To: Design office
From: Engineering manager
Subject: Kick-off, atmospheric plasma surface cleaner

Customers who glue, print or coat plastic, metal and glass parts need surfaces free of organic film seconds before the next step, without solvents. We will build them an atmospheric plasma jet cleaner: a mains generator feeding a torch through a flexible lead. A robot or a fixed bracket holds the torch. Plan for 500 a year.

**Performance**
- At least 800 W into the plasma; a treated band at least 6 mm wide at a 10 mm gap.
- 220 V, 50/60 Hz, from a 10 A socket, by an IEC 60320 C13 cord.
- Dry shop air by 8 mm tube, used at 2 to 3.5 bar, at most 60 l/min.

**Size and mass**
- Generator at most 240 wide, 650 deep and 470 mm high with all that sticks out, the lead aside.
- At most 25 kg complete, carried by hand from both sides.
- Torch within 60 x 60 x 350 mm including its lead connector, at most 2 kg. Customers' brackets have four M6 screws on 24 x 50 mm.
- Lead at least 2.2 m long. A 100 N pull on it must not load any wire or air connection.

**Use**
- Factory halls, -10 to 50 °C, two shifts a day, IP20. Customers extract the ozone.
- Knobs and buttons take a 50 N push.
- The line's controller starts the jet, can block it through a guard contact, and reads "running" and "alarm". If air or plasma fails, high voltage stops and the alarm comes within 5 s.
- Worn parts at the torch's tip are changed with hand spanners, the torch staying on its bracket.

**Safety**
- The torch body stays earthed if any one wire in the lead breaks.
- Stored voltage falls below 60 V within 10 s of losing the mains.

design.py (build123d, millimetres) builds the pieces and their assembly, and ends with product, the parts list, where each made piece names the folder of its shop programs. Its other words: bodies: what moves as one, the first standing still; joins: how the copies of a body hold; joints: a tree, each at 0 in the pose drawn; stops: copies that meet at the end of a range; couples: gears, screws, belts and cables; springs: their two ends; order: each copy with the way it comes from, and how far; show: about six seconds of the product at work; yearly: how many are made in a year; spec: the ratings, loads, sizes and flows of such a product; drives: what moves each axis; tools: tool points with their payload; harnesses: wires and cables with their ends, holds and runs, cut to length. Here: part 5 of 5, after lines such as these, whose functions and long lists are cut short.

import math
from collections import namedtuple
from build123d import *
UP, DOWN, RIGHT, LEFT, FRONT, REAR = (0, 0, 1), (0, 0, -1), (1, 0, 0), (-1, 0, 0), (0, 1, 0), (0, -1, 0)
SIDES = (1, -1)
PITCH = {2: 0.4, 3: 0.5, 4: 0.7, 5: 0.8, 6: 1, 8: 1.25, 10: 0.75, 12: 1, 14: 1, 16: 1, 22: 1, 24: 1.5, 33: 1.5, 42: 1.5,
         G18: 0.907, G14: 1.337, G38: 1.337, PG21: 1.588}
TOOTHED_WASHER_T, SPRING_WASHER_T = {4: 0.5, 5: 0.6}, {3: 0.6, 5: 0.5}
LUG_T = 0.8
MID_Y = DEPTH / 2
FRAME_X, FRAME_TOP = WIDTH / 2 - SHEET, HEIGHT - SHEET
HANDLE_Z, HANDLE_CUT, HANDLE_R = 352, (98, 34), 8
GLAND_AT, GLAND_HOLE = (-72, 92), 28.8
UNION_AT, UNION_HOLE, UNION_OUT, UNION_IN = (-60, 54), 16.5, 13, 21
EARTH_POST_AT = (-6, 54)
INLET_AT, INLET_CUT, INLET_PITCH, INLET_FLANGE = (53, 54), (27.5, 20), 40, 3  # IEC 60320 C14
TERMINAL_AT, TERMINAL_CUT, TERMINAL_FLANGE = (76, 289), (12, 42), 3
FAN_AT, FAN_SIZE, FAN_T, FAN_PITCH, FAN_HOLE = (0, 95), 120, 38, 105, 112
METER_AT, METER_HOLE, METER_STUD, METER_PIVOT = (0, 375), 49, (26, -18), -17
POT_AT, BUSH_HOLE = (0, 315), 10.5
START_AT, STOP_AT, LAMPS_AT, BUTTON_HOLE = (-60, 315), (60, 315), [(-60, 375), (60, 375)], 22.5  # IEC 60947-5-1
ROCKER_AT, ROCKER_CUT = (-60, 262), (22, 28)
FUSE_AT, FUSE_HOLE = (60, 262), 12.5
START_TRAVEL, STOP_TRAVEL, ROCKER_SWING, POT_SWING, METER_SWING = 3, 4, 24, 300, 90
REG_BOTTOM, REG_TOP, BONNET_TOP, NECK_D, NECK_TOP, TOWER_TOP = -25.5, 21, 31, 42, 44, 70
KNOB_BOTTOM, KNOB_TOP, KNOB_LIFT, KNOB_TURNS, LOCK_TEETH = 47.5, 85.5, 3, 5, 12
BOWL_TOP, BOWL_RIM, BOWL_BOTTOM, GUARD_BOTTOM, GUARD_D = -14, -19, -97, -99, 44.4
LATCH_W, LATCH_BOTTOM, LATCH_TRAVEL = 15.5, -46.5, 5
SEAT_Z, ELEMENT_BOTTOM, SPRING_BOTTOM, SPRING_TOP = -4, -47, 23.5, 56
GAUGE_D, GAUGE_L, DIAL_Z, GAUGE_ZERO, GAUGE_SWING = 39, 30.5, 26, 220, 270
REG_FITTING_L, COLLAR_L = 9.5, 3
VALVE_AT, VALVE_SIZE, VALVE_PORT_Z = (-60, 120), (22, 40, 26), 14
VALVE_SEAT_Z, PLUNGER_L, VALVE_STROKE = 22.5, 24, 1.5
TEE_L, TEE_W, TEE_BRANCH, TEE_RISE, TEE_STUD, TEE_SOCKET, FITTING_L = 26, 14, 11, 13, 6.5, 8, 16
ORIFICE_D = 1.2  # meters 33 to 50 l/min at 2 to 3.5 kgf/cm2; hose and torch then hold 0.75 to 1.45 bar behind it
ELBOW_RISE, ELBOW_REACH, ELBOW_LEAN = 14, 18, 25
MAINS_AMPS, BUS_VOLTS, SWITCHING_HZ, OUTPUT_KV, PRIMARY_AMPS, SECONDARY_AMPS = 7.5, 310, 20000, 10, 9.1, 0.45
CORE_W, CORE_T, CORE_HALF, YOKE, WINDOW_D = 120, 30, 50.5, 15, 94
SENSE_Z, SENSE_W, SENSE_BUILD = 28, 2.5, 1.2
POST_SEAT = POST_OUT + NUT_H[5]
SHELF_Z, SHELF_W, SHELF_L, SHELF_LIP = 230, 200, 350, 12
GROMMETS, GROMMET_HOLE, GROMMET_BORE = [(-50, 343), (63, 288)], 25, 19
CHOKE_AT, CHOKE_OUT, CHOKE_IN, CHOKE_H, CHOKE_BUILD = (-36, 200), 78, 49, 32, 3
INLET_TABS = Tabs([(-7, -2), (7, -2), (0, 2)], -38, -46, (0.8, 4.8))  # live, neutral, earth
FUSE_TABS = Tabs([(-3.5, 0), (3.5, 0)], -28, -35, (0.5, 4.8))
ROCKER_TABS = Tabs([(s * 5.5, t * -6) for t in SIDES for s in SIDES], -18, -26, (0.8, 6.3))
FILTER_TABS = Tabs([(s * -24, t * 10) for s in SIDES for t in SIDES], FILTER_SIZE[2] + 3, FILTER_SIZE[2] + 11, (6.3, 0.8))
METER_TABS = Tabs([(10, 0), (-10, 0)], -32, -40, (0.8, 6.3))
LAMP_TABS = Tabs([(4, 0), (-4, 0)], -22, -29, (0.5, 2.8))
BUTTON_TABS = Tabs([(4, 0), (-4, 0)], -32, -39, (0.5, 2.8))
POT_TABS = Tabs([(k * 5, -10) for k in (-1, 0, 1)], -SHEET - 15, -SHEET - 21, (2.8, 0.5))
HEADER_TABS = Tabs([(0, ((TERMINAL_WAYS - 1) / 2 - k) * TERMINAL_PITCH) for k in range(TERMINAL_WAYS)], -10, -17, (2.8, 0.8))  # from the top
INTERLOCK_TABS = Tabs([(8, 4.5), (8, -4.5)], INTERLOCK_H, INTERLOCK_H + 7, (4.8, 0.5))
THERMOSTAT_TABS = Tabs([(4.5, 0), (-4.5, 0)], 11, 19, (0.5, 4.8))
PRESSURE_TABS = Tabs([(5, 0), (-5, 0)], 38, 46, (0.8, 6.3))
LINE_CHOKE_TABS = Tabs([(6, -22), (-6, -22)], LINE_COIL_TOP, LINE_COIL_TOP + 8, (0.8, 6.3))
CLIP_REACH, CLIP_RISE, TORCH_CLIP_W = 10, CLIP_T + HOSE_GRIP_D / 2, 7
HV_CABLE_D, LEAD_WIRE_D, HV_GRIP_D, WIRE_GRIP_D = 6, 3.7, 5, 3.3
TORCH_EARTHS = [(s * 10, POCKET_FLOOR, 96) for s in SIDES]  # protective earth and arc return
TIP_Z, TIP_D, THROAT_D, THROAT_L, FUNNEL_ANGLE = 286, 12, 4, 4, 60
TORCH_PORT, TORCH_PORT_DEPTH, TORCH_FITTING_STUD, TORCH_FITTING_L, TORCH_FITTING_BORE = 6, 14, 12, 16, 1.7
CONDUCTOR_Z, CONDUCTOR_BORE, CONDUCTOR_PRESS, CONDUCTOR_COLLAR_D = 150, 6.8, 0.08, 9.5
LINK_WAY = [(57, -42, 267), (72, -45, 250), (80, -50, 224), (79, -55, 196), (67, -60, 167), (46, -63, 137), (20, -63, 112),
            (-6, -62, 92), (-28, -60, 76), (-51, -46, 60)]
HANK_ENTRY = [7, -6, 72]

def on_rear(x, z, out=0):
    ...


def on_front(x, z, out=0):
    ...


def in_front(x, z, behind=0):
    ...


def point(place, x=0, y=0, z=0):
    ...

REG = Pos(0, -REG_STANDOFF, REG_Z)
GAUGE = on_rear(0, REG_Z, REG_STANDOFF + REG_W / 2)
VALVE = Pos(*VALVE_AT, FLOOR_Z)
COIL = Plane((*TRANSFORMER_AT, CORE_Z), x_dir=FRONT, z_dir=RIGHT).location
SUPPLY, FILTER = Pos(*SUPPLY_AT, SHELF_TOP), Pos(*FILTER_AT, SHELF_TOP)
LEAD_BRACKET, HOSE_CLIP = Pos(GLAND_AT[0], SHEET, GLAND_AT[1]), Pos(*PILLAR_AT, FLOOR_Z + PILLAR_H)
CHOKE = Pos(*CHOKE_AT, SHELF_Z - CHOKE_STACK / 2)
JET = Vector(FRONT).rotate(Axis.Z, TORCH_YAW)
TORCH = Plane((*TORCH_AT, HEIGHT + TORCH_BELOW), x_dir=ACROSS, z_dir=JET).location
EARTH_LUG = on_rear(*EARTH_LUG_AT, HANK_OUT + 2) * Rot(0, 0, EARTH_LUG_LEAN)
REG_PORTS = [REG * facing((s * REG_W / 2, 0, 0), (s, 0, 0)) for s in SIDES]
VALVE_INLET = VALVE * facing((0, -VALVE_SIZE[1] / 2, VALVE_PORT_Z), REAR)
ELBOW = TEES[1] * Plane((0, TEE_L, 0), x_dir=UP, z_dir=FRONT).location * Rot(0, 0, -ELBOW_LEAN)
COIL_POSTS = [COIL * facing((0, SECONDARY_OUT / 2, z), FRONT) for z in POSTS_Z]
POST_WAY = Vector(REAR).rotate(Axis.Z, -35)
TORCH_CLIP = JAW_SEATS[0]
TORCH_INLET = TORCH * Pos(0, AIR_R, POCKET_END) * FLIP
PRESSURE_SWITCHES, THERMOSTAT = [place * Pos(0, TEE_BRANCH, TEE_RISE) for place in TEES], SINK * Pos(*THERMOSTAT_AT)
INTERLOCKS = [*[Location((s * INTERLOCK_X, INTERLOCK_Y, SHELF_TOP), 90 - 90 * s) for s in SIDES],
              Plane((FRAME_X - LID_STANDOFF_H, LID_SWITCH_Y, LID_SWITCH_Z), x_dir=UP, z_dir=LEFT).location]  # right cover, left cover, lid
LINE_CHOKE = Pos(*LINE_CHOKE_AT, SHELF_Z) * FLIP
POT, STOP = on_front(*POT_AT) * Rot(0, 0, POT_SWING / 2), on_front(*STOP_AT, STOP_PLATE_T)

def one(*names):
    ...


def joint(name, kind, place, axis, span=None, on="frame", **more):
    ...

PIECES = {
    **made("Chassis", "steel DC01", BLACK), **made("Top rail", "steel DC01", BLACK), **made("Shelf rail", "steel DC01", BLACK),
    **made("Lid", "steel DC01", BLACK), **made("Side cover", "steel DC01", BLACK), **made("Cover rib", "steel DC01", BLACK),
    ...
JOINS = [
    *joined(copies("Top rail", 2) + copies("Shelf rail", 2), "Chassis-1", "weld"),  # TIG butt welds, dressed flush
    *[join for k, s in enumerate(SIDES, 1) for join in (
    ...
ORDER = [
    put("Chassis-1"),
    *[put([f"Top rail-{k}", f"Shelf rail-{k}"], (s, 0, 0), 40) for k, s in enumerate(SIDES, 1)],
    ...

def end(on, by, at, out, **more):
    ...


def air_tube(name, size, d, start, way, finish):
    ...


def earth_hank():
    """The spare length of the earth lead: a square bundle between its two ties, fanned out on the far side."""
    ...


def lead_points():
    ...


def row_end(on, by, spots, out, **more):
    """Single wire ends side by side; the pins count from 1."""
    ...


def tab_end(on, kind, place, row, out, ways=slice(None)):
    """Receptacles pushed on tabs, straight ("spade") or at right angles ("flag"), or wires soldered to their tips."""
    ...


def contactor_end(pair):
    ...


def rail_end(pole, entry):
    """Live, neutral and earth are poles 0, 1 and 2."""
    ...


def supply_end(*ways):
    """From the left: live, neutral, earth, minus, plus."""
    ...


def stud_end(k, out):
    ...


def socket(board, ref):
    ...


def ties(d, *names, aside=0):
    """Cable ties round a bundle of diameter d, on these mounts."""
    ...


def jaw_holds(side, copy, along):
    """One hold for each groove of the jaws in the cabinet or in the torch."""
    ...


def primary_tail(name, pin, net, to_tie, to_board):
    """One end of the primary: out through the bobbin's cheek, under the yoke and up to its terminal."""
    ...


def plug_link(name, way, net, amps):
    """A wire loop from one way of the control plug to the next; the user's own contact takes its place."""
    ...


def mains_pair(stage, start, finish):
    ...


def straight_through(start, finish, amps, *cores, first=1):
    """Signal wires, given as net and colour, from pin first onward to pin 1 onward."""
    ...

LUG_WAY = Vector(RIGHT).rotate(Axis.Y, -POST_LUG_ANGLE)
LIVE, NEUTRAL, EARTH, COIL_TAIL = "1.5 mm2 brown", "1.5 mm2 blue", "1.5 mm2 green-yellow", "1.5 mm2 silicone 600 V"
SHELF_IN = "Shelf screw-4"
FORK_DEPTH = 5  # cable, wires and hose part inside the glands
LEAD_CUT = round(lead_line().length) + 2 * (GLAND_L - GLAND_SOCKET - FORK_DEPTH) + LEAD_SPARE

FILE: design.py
# Supplies
#   220 V 7.5 A     filter inlet, 10 A fuse, rocker, filter, rail terminals; on through contactor, ammeter and line choke to the power board
#   310 V 3.7 A     rectifier and bus capacitors of the power board: 272 V at full power, under 60 V within 4 s of the contactor's opening.
#                   Each closing charges them with 6 A at most through a 50 ohm thermistor, which a relay bridges once the bus is up
#   10 kV 0.45 A    at 20 kHz: IGBT bridge, choke, transformer. The turns give 6.2 kV; the choke rings with winding and lead up to the 8 kV
#                   that strike, and the control board trips at 10 kV. 910 W go into an arc of 2.5 kV
#   24 V 2 A        auxiliary supply, from the rail terminals, to the control board
# Loads and inputs
#   arc                        transformer posts, by the torch lead: high-voltage cable to the electrode, black wire back
#   torch body                 green-yellow wire of its own, from a stud on the floor to a second screw in the block, by the torch lead
#   gates, current signal      control board to power board, by the power stage loom
#   output voltage signal      sense winding to control board, by the sense lead
#   fan, 0.3 A; thermostat     control board, by the power stage loom
#   valve, 0.2 A               driver on the control board, by the air loom
#   both pressure switches     in series with start button and thermostat, by the air loom
#   contactor coil, 0.1 A      24 V through the user's guard loop, the emergency stop and the interlocks of lid and side covers, by the front loom
#   lamps, start, power knob   control board, by the front loom
#   control terminal           control board, by the remote lead: 1, 2 remote start, in series with the start button; 3, 4 guard or stop
#                              at the torch; 5, 6 plasma on; 7, 8 alarm. The plug comes with a link in 1, 2 and in 3, 4
HARNESSES = [
    air_tube("Link tube", "8x5", 8, end("Fitting collar-1", "fitting", point(REG_PORTS[0], z=REG_FITTING_L + COLLAR_L), RIGHT),
             [331, *LINK_WAY], end("Union collar-1", "fitting", point(on_rear(*UNION_AT, UNION_OUT)), REAR)),
    {**air_tube("Feed tube", "8x5", 8, end("Bulkhead union-1", "fitting", point(on_rear(*UNION_AT, -UNION_IN)), FRONT),
                [68], end("Valve fitting-1", "fitting", point(VALVE_INLET, z=FITTING_L), REAR)), "after": "Valve screw-1"},
    {"name": "Earth lead", "after": "Earth lug-1",
     "ends": {"post": end("Earth post nut-1", "ring M5", point(on_rear(*EARTH_POST_AT, 2.5)), LUG_WAY, row=REAR),
              "free": end("Earth lug-1", "lead", point(EARTH_LUG), -Plane(EARTH_LUG).y_dir)},
     "runs": [{"via": ["post", 909, HANK_ENTRY, *earth_hank(), "free"], "dressed": True}],
     "wires": [["PE", "post.1", "free.1", "2.5 mm2 green-yellow"]]},
    {"name": "Torch lead", "after": "Rear plate screw-1",
     "ends": {"hv": end("Coil post-1", "ring M5", point(COIL_POSTS[0], z=POST_SEAT), POST_WAY, row=UP),
              "return": end("Coil post-2", "ring M5", point(COIL_POSTS[1], z=POST_SEAT + LUG_T), REAR, row=UP),
              "elbow": end("Hose elbow-1", "fitting", point(ELBOW, ELBOW_REACH, 0, ELBOW_RISE), Plane(ELBOW).x_dir),
              "stud": stud_end(5, REAR), "post": end("Conductor post-1", "bullet", point(TORCH, z=CONDUCTOR_Z), -JET),
              **{name: end("Torch block-1", "ring M4", point(TORCH * Pos(at), y=TOOTHED_WASHER_T[4]), -JET, row=UP)
                 for name, at in zip(("block earth", "block return"), TORCH_EARTHS)},
              "air": end("Torch fitting-1", "fitting", point(TORCH_INLET, z=TORCH_FITTING_L), -JET)},
     "holds": {**jaw_holds("cabinet", "Lead jaw-4", REAR), **jaw_holds("torch", "Lead jaw-2", JET), **ties(LEAD_WIRE_D, "clamp bar"),
               "hose clip": {"by": "Hose clip-1", "at": point(HOSE_CLIP, CLIP_REACH, 0, CLIP_RISE), "along": REAR},
               "torch clip": {"by": "Torch hose clip-1", "at": point(TORCH_CLIP, CLIP_REACH, 0, CLIP_RISE), "along": list(JET)},
               "cabinet fork": {"at": point(on_rear(*GLAND_AT, FORK_DEPTH)), "along": REAR},
               "torch fork": {"at": point(TORCH, z=-FORK_DEPTH), "along": list(JET)}},
     "runs": [["hv", 130, "cabinet cable", 55, "cabinet fork"], ["return", 95, "clamp bar", 75, "cabinet return", 57, "cabinet fork"],
              ["stud", 100, "cabinet earth", 57, "cabinet fork"], ["elbow", 105, [-80, 196, 84], "hose clip", 150, "cabinet fork"],
              {"via": ["cabinet fork", LEAD_CUT, *lead_points(), "torch fork"], "dressed": True, "in": "Conduit-1"},
              ["torch fork", 51, "torch cable", 95, "post"], ["torch fork", 53, "torch return", 42, "block return"],
              ["torch fork", 53, "torch earth", 42, "block earth"], ["torch fork", 52, "torch clip", 51, "air"]],
     "wires": [["PE", "stud.1", "block earth.1", "2.5 mm2 flex green-yellow"],
               ["RETURN", "return.1", "block return.1", "2.5 mm2 flex black", SECONDARY_AMPS]],
     "cables": [{"kind": "1x1 white silicone high-voltage cable 30 kV", "d": HV_CABLE_D, "from": "hv", "to": "post",
                 "cores": [["HV", "1", "1", "white", SECONDARY_AMPS]]},
                {"kind": "blue PU hose 6x4", "d": 6, "from": "elbow", "to": "air"}]},

    {"name": "Inlet earth", "after": "Pillar screw-1",
     "ends": {"inlet": tab_end("Mains inlet-1", "spade", on_rear(*INLET_AT), INLET_TABS, FRONT, slice(2, 3)), "stud": stud_end(1, FRONT)},
     "runs": [["inlet", 80, [48, 72, 52], [30, 74, 36], "stud"]],
     "wires": [["PE", "inlet.1", "stud.1", EARTH]]},
    {"name": "Transformer earth", "after": "Post nut-2",
     "ends": {"post": end("Coil post-2", "ring M5", point(COIL_POSTS[1], z=POST_SEAT), FRONT, row=UP), "stud": stud_end(3, RIGHT)},
     "holds": ties(3, "right saddle"),
     "runs": [["post", 125, [54, 195, 120], "right saddle", 48, "stud"]],
     "wires": [["RETURN>PE", "post.1", "stud.1", EARTH]]},  # earths the low end of the secondary
    {"name": "Shelf earth", "after": SHELF_IN,
     "ends": {"stud": stud_end(2, REAR), "rail": rail_end(2, 1)},
     "holds": ties(3, "earth 1", "earth 2", "supply side", "deck earth"),
     "runs": [["stud", 90, "earth 1", 102, "earth 2", 135, [-6, 40, 248], "supply side", 110, "deck earth", 105, [-5, 232, 262], [-9, 242, 292], "rail"]],
     "wires": [["PE", "stud.1", "rail.1", EARTH]]},

    {"name": "Mains lead", "after": "Mains switch-1",
     "ends": {"inlet": tab_end("Mains inlet-1", "flag", on_rear(*INLET_AT), INLET_TABS, DOWN, slice(2)),
              **{name: tab_end("Fuse holder-1", "flag", on_front(*FUSE_AT), FUSE_TABS, DOWN, slice(k, k + 1))
                 for k, name in enumerate(("fuse in", "fuse out"))},
              "rocker": tab_end("Mains switch-1", "flag", on_front(*ROCKER_AT), ROCKER_TABS, DOWN, slice(2))},
     "holds": ties(6.6, "floor 1", "floor 2", "floor 3", "floor 4", "riser 1", "riser 2", "rocker feed"),
     "runs": [{"via": ["inlet", 105, [66, 45, 28], [88, 58, 28], "floor 1", 64, "floor 2", 125, [89, MID_Y, 25], "floor 3", 99, "floor 4",
                       95, "riser 1", 102, "riser 2"], "cover": "sleeve"},
              ["riser 2", 85, "fuse in"], ["riser 2", 90, "rocker feed", 85, "rocker"], ["fuse out", 90, "rocker feed"]],
     "wires": [["L_INLET", "inlet.1", "fuse in.1", LIVE, MAINS_AMPS], ["L_FUSED", "fuse out.1", "rocker.1", LIVE, MAINS_AMPS],
               ["N_INLET", "inlet.2", "rocker.2", NEUTRAL, MAINS_AMPS]]},
    {"name": "Filter feed", "after": SHELF_IN,
     "ends": {"rocker": tab_end("Mains switch-1", "spade", on_front(*ROCKER_AT), ROCKER_TABS, REAR, slice(2, 4)),
              "filter": tab_end("Filter bushing-1", "spade", FILTER, FILTER_TABS, UP, slice(2))},
     "runs": [["rocker", 110, [-52, 398, 285], [-36, 376, 310], "filter"]],
     "wires": mains_pair("SWITCHED", "rocker", "filter")},
    {"name": "Rail feed", "after": SHELF_IN,
     "ends": {"filter": tab_end("Filter bushing-3", "spade", FILTER, FILTER_TABS, UP, slice(2, 4)), "live": rail_end(0, 3), "neutral": rail_end(1, 3)},
     "holds": {"fork": {"at": [-24, 305, 305], "along": REAR}},
     "runs": [["filter", 100, [10, 345, 314], "fork"], ["fork", 39, "live"], ["fork", 38, "neutral"]],
     "wires": [["L_RAIL", "filter.1", "live.1", LIVE, MAINS_AMPS], ["N_RAIL", "filter.2", "neutral.1", NEUTRAL, MAINS_AMPS]]},
    {"name": "Contactor feed", "after": SHELF_IN,
     "ends": {"live": rail_end(0, 1), "neutral": rail_end(1, 1), "contactor": contactor_end(0)},
     "runs": [["live", 90, [-35, 243, 312], [-43, 230, 315], "contactor"], ["neutral", 110, [-29, 244, 318], [-41, 229, 322], "contactor"]],
     "wires": [["L_RAIL", "live.1", "contactor.1", LIVE, MAINS_AMPS], ["N_RAIL", "neutral.1", "contactor.2", NEUTRAL, MAINS_AMPS]]},
    {"name": "Supply feed", "after": SHELF_IN,
     "ends": {"live": rail_end(0, 0), "neutral": rail_end(1, 0), "earth": rail_end(2, 0), "supply": supply_end(0, 1, 2)},
     "holds": {"fork": {"at": [-36, 206, 280], "along": [-0.6, 0, -0.8]}},
     "runs": [["live", 64, "fork"], ["neutral", 38, "fork"], ["earth", 40, "fork"], ["fork", 53, "supply"]],
     "wires": [["L_RAIL", "live.1", "supply.1", LIVE, 0.3], ["N_RAIL", "neutral.1", "supply.2", NEUTRAL, 0.3], ["PE", "earth.1", "supply.3", EARTH]]},
    {"name": "Power feed", "after": SHELF_IN,
     "ends": {"contactor": contactor_end(1), "meter": tab_end("Ammeter case-1", "spade", on_front(*METER_AT), METER_TABS, REAR),
              "choke": tab_end("Line choke coil-1", "flag", LINE_CHOKE, LINE_CHOKE_TABS, FRONT), "board": socket("Power", "J1")},
     "holds": ties(6, "filter top", "filter side", "left rail"),
     "runs": [["contactor", 100, [-43, 322, 308], "filter side", 105, [*GROMMETS[0], SHELF_Z], [-76, 334, 212], "left rail", 125, [-93, 397, 150], "board"],
              {"via": ["left rail", 140, [-80, 376, 200], [-25, 368, 186], "choke"], "cover": "twisted"},
              {"via": ["meter", 130, "filter top", 85, [-36, 384, 280], "filter side"], "cover": "twisted"}],
     "wires": [["L_METER", "contactor.1", "meter.1", LIVE, MAINS_AMPS], ["L_CHOKE", "meter.2", "choke.1", LIVE, MAINS_AMPS],
               ["L", "choke.2", "board.1", LIVE, MAINS_AMPS], ["N", "contactor.2", "board.2", NEUTRAL, MAINS_AMPS]]},

    primary_tail("Primary start", 1, "LEG_B", [66, [-21, 143, 64.5], [-29, 153, 62]], [108, [-29, 214, 68], [-36, 228, 106]]),
    primary_tail("Primary finish", 2, "LINK", [78, [-23, 137, 64.5], [-36, 151, 64], [-32, 171, 61]], [102, [-25, 210, 73], [-27, 226, 108]]),
    {"name": "Choke tails", "after": SHELF_IN,
     "ends": {"coil": row_end("Choke winding-1", "lead", [point(CHOKE, s * 4, CHOKE_OUT / 2 - 1, -CHOKE_H / 2 - CHOKE_BUILD) for s in SIDES], DOWN),
              "board": socket("Power", "J2")},
     "runs": [["coil", 90, [-18, 234, 135], "board"]],
     "wires": [[net, f"coil.{pin}", f"board.{pin}", f"{COIL_TAIL} black", PRIMARY_AMPS] for pin, net in enumerate(("LINK", "OUT"), 1)]},

    {"name": "Control supply", "after": SHELF_IN,
     "ends": {"supply": supply_end(4, 3), "board": socket("Control", "J1")},
     "runs": [["supply", 85, [-24, 190, 256], [0, 182, 278], "board"]],
     "wires": [["VIN", "supply.1", "board.1", "AWG20 red", 1], ["GND", "supply.2", "board.2", "AWG20 black", 1]]},

    {"name": "Front loom", "after": "Interlock screw-6",
     "ends": {"safety": socket("Control", "J2"), "panel": socket("Control", "J3"), "coil": contactor_end(2),
              "right cover": tab_end("Interlock switch-1", "flag", INTERLOCKS[0], INTERLOCK_TABS, LEFT),
              "left cover": tab_end("Interlock switch-2", "flag", INTERLOCKS[1], INTERLOCK_TABS, RIGHT),
              "lid": tab_end("Interlock switch-3", "flag", INTERLOCKS[2], INTERLOCK_TABS, DOWN),
              "stop": tab_end("Stop switch-1", "flag", STOP, BUTTON_TABS, UP),
              "start": tab_end("Start switch-1", "flag", on_front(*START_AT), BUTTON_TABS, UP),
              "run lamp": tab_end("Run lamp-1", "flag", on_front(*LAMPS_AT[0]), LAMP_TABS, DOWN),
              "alarm lamp": tab_end("Alarm lamp-1", "flag", on_front(*LAMPS_AT[1]), LAMP_TABS, DOWN),
              "knob": tab_end("Potentiometer-1", "solder", on_front(*POT_AT), POT_TABS, REAR)},
     "holds": {**ties(9, "deck middle"), **ties(7.8, "deck front", "panel right"), **ties(6.4, "deck left"), **ties(3.8, "panel left", "filter right")},
     "runs": [["safety", 95, [16, 240, 272], "deck middle"], ["panel", 75, [29, 246, 266], "deck middle"],
              ["deck middle", 75, "right cover"], ["deck middle", 75, "deck left"], {"via": ["deck front", 42, "filter right", 140, "lid"], "cover": "sleeve"},
              {"via": ["deck left", 54, "left cover"], "cover": "sleeve"},
              ["deck left", 148, [-66, 312, 265], [-68, 302, 308], "coil"],
              {"via": ["deck middle", 95, "deck front", 110, [46, 408, 252], "panel right"], "cover": "spiral"},
              ["panel right", 95, [44, 436, 340], "stop"], ["panel right", 95, "alarm lamp"], ["panel right", 90, [24, 434, 322], [8, 420, 310], "knob"],
              ["panel right", 100, [20, 451, 334], "panel left"], ["panel left", 60, "start"], ["panel left", 60, "run lamp"]],
     "wires": [["GUARD", "safety.1", "stop.1", "AWG22 orange", 0.1], ["CHAIN_1", "stop.2", "lid.1", "AWG22 orange", 0.1],
               ["CHAIN_2", "lid.2", "right cover.1", "AWG22 orange", 0.1], ["CHAIN_3", "right cover.2", "left cover.1", "AWG22 orange", 0.1],
               ["SAFE", "left cover.2", "safety.2", "AWG22 orange", 0.1],
               *straight_through("panel", "start", 0.01, ("SAFE", "orange"), ("START", "white")),
               *straight_through("panel", "knob", 0.001, ("SET_LOW", "grey"), ("WIPER", "yellow"), ("SET_HIGH", "violet"), first=3),  # clockwise for more
               *straight_through("panel", "run lamp", 0.02, ("+24V", "red"), ("ON_OUT", "green"), first=6),
               *straight_through("panel", "alarm lamp", 0.02, ("+24V", "red"), ("ALARM_OUT", "pink"), first=8)],
     "cables": [{"kind": "2x0.34 grey PVC cable 300 V", "d": 4.6, "from": "safety", "to": "coil",  # jacketed: it ends among mains terminals
                 "cores": [["SAFE", "3", "1", "red", 0.1], ["GND", "4", "2", "black", 0.1]]}]},
    {"name": "Power stage loom", "after": SHELF_IN,
     "ends": {"drive": socket("Control", "J4"), "cooling": socket("Control", "J5"), "heat": socket("Control", "J6"), "bridge": socket("Power", "J4"),
              "fan": end("Fan frame-1", "lead", point(in_front(*FAN_AT), 40, FAN_SIZE / 2, FAN_T - 2), UP),
              "thermostat": tab_end("Thermostat-1", "spade", THERMOSTAT, THERMOSTAT_TABS, UP)},
     "holds": {**ties(5.3, "deck drive"), **ties(3.1, "under front"), "fork": {"at": [*GROMMETS[1], 208], "along": DOWN}},
     "runs": [["drive", 55, [70, 242, 262], "deck drive"], ["cooling", 75, [80, 236, 268], "deck drive"], ["heat", 95, [74, 224, 272], "deck drive"],
              ["deck drive", 55, [*GROMMETS[1], SHELF_Z], "fork"], {"via": ["fork", 100, "bridge"], "cover": "twisted"}, ["fork", 110, "thermostat"],
              ["fork", 105, [60, 310, 192], "under front", 100, "fan"]],
     "wires": [*straight_through("drive", "bridge", 0.2, ("CT_A", "white"), ("CT_B", "grey"), ("DRIVE_A", "yellow"), ("DRIVE_B", "green")),
               *straight_through("cooling", "fan", 0.3, ("+24V", "red"), ("GND", "black")),
               *straight_through("heat", "thermostat", 0.01, ("AIR_OK", "violet"), ("READY", "violet"))]},
    {"name": "Air loom", "after": SHELF_IN,
     "ends": {"board": socket("Control", "J7"), "valve": end("Valve coil-1", "lead", point(VALVE, 0, -14.5, VALVE_SIZE[2] + 25), REAR),
              "low": tab_end("Pressure switch-1", "spade", PRESSURE_SWITCHES[0], PRESSURE_TABS, UP),
              "high": tab_end("Blockage switch-1", "spade", PRESSURE_SWITCHES[1], PRESSURE_TABS, UP)},
     "holds": {**ties(5.3, "under rear", "rear panel"), "fork": {"at": [-68, 130, 150], "along": UP}},
     "runs": [["valve", 105, [-64, 95, 84], "fork"], ["low", 63, "fork"], ["high", 85, "fork"],
              {"via": ["fork", 95, "under rear", 135, [-60, 35, 232], "rear panel", 120, [15, 50, 278], "board"], "cover": "spiral"}],
     "wires": [*straight_through("board", "valve", 0.2, ("+24V", "red"), ("VALVE", "black")),
               ["RUN", "board.5", "low.1", "AWG22 white", 0.01], ["AIR_ON", "low.2", "high.1", "AWG22 grey", 0.01],
               ["AIR_OK", "high.2", "board.6", "AWG22 violet", 0.01]]},
    {"name": "Sense lead", "after": SHELF_IN,
     "ends": {"board": socket("Control", "J9"),
              "coil": end("Sense winding-1", "lead", point(COIL, -(CORE_W + WINDOW_D) / 4, CORE_T / 2 + SENSE_BUILD, SENSE_Z), UP, row=FRONT)},
     "holds": ties(2.4, "sense riser"),
     "runs": [{"via": ["coil", 135, "sense riser", 125, "board"], "cover": "twisted"}],
     "wires": [[net, f"board.{pin}", f"coil.{pin}", "AWG24 PTFE white", 0.01] for pin, net in enumerate(("VOLTS", "GND"), 1)]},
    {"name": "Remote lead", "after": SHELF_IN,
     "ends": {"board": socket("Control", "J8"), "header": tab_end("Terminal header-1", "spade", on_rear(*TERMINAL_AT), HEADER_TABS, FRONT)},
     "runs": [["board", 85, "header"]],
     "wires": straight_through("board", "header", 0.5, ("REMOTE_FEED", "red"), ("REMOTE", "white"), ("GUARD_FEED", "orange"), ("GUARD", "violet"),
                               ("ON_NO", "green"), ("ON_COM", "grey"), ("ALARM_NO", "pink"), ("ALARM_COM", "black"))},
    plug_link("Remote link", 1, "REMOTE", 0.01), plug_link("Guard link", 3, "GUARD", 0.1),
]

NUT_TRAVEL = KNOB_TURNS * PITCH[8]

product = {
    "name": "Atmospheric plasma surface cleaner",
    "yearly": 500,
    "pieces": PIECES,
    "bodies": {
        "frame": one("Chassis"), "fan": one("Fan rotor"), "air valve": one("Valve plunger"), "pressure": one("Adjusting screw"),
        "knob lift": one("Regulator knob"), "spring nut": one("Adjusting nut"), "gauge": one("Gauge needle"), "bowl latch": one("Bowl latch"),
        "mains": one("Mains rocker"), "start": one("Start button"), "emergency stop": one("Stop button"),
        "power": one("Potentiometer shaft", "Power knob"), "ammeter": one("Ammeter needle")},
    "joins": JOINS,
    "joints": [  # the springs and detents inside bowl latch, switches and meters are not drawn
        joint("fan", "hinge", in_front(*FAN_AT, FAN_T / 2), FRONT),
        joint("air valve", "slide", VALVE * Pos(0, 0, VALVE_SEAT_Z), UP, [0, VALVE_STROKE]),
        joint("pressure", "hinge", REG * Pos(0, 0, TOWER_TOP), DOWN, [0, 360 * KNOB_TURNS], after={"knob lift": KNOB_LIFT},
              holds_by=one("Regulator knob", "Regulator bonnet")),
        joint("knob lift", "slide", REG * Pos(0, 0, TOWER_TOP), UP, [0, KNOB_LIFT], on="pressure"),
        joint("spring nut", "slide", REG * Pos(0, 0, SPRING_TOP), DOWN, [0, NUT_TRAVEL]),
        joint("gauge", "hinge", GAUGE * Pos(0, 0, DIAL_Z), FRONT, [0, GAUGE_SWING], holds_by="load"),
        joint("bowl latch", "slide", REG * Pos(0, -GUARD_D / 2, LATCH_BOTTOM), DOWN, [0, LATCH_TRAVEL], holds_by=one("Bowl latch", "Bowl guard")),
        joint("mains", "hinge", on_front(*ROCKER_AT), RIGHT, [0, ROCKER_SWING], holds_by=one("Mains rocker", "Mains switch")),
        joint("start", "slide", on_front(*START_AT), REAR, [0, START_TRAVEL], holds_by=one("Start button", "Start switch")),
        joint("emergency stop", "slide", STOP, REAR, [0, STOP_TRAVEL], holds_by=one("Stop button", "Stop switch")),
        joint("power", "hinge", POT, REAR, [0, POT_SWING], holds_by=one("Potentiometer shaft", "Potentiometer")),
        joint("ammeter", "hinge", on_front(*METER_AT) * Pos(0, METER_PIVOT), REAR, [0, METER_SWING], holds_by="load")],
    "stops": [{"joint": name, "at": at, "between": one(*pair)} for name, at, *pair in (
        ("air valve", 0, "Valve plunger", "Valve body"), ("air valve", VALVE_STROKE, "Valve plunger", "Valve coil"),
        ("knob lift", 0, "Regulator knob", "Regulator bonnet"), ("knob lift", KNOB_LIFT, "Regulator knob", "Regulator bonnet"),
        ("bowl latch", 0, "Bowl latch", "Regulator body"), ("bowl latch", LATCH_TRAVEL, "Bowl latch", "Bowl guard"),
        ("start", 0, "Start button", "Start switch"), ("start", START_TRAVEL, "Start button", "Start switch"),
        ("emergency stop", 0, "Stop button", "Stop switch"), ("emergency stop", STOP_TRAVEL, "Stop button", "Stop switch"))],
    "couples": [{"follows": "spring nut", "drive": "pressure", "ratio": PITCH[8] / 360, "between": one("Adjusting nut", "Adjusting screw"), "left": True}],
    "springs": [
        {"copy": "Main spring-1", "from": ["frame", point(REG, z=SPRING_BOTTOM)], "to": ["spring nut", point(REG, z=SPRING_TOP)]},
        {"copy": "Valve spring-1", "from": ["air valve", point(VALVE, z=VALVE_SEAT_Z + PLUNGER_L - 10)],
         "to": ["frame", point(VALVE, z=VALVE_SEAT_Z + PLUNGER_L + VALVE_STROKE)]}],
    "drives": [
        {"joint": "fan", "by": one("Fan frame", "Fan rotor"), "rated": 0.015, "peak": 0.03, "speed": 2800 * 6, "brake": False},
        {"joint": "air valve", "by": one("Valve coil", "Valve plunger"), "rated": 10, "peak": 15, "speed": 75, "brake": False}],
    "tools": [{"on": "Nozzle-1", "at": point(TORCH, z=TIP_Z), "payload_kg": 0}],  # the jet carries nothing
    "harnesses": HARNESSES,
    "order": ORDER,
    "show": [
        {"move": {"knob lift": KNOB_LIFT}, "seconds": 0.4},
        {"move": {"pressure": 720, "gauge": GAUGE_SWING * 0.34}, "seconds": 1.4},
        {"move": {"knob lift": 0, "mains": ROCKER_SWING}, "seconds": 0.4},
        {"move": {"fan": 720, "start": START_TRAVEL, "air valve": VALVE_STROKE}, "seconds": 0.8, "steady": True},
        {"light": True, "seconds": 0.2},
        {"move": {"fan": 3600, "power": POT_SWING * 0.8, "ammeter": METER_SWING * 0.68}, "seconds": 2.8, "steady": True}],
    "spec": {
        "grams": 18000,
        "volts": 220, "watts": 1000, "ip": 20, "bar": 3.5, "range_c": [-10, 50], "meets": ["air plasma"],
        "wetted": one("Electrode", "Ceramic sleeve", "Barrel", "Nozzle"), "hot": {"Nozzle-1": 300},  # estimated, at full power
        "mates": [["Mains inlet-1", "IEC 60320 C14"], ["Regulator body-1", "G3/8"], ["Fitting collar-2", "push-in 8"], ["Torch block-1", "M6"]],
        "loads": [{"in": "Barrel-1", "bar": 3.5},
                  {"on": "Handle-1", "newtons": 100, "way": UP, "at": [FRAME_X - 5, MID_Y, HANDLE_Z + HANDLE_CUT[1] / 2 - 2.5]}],  # carried by both
        "flows": [{"of": "air", "bar": 3.5, "in": point(REG_PORTS[1], z=2), "out": point(TORCH, z=TIP_Z - 1),
                   "open": {"air valve": VALVE_STROKE}, "shut": {"air valve": 0}, "bore": ORIFICE_D}]},
}
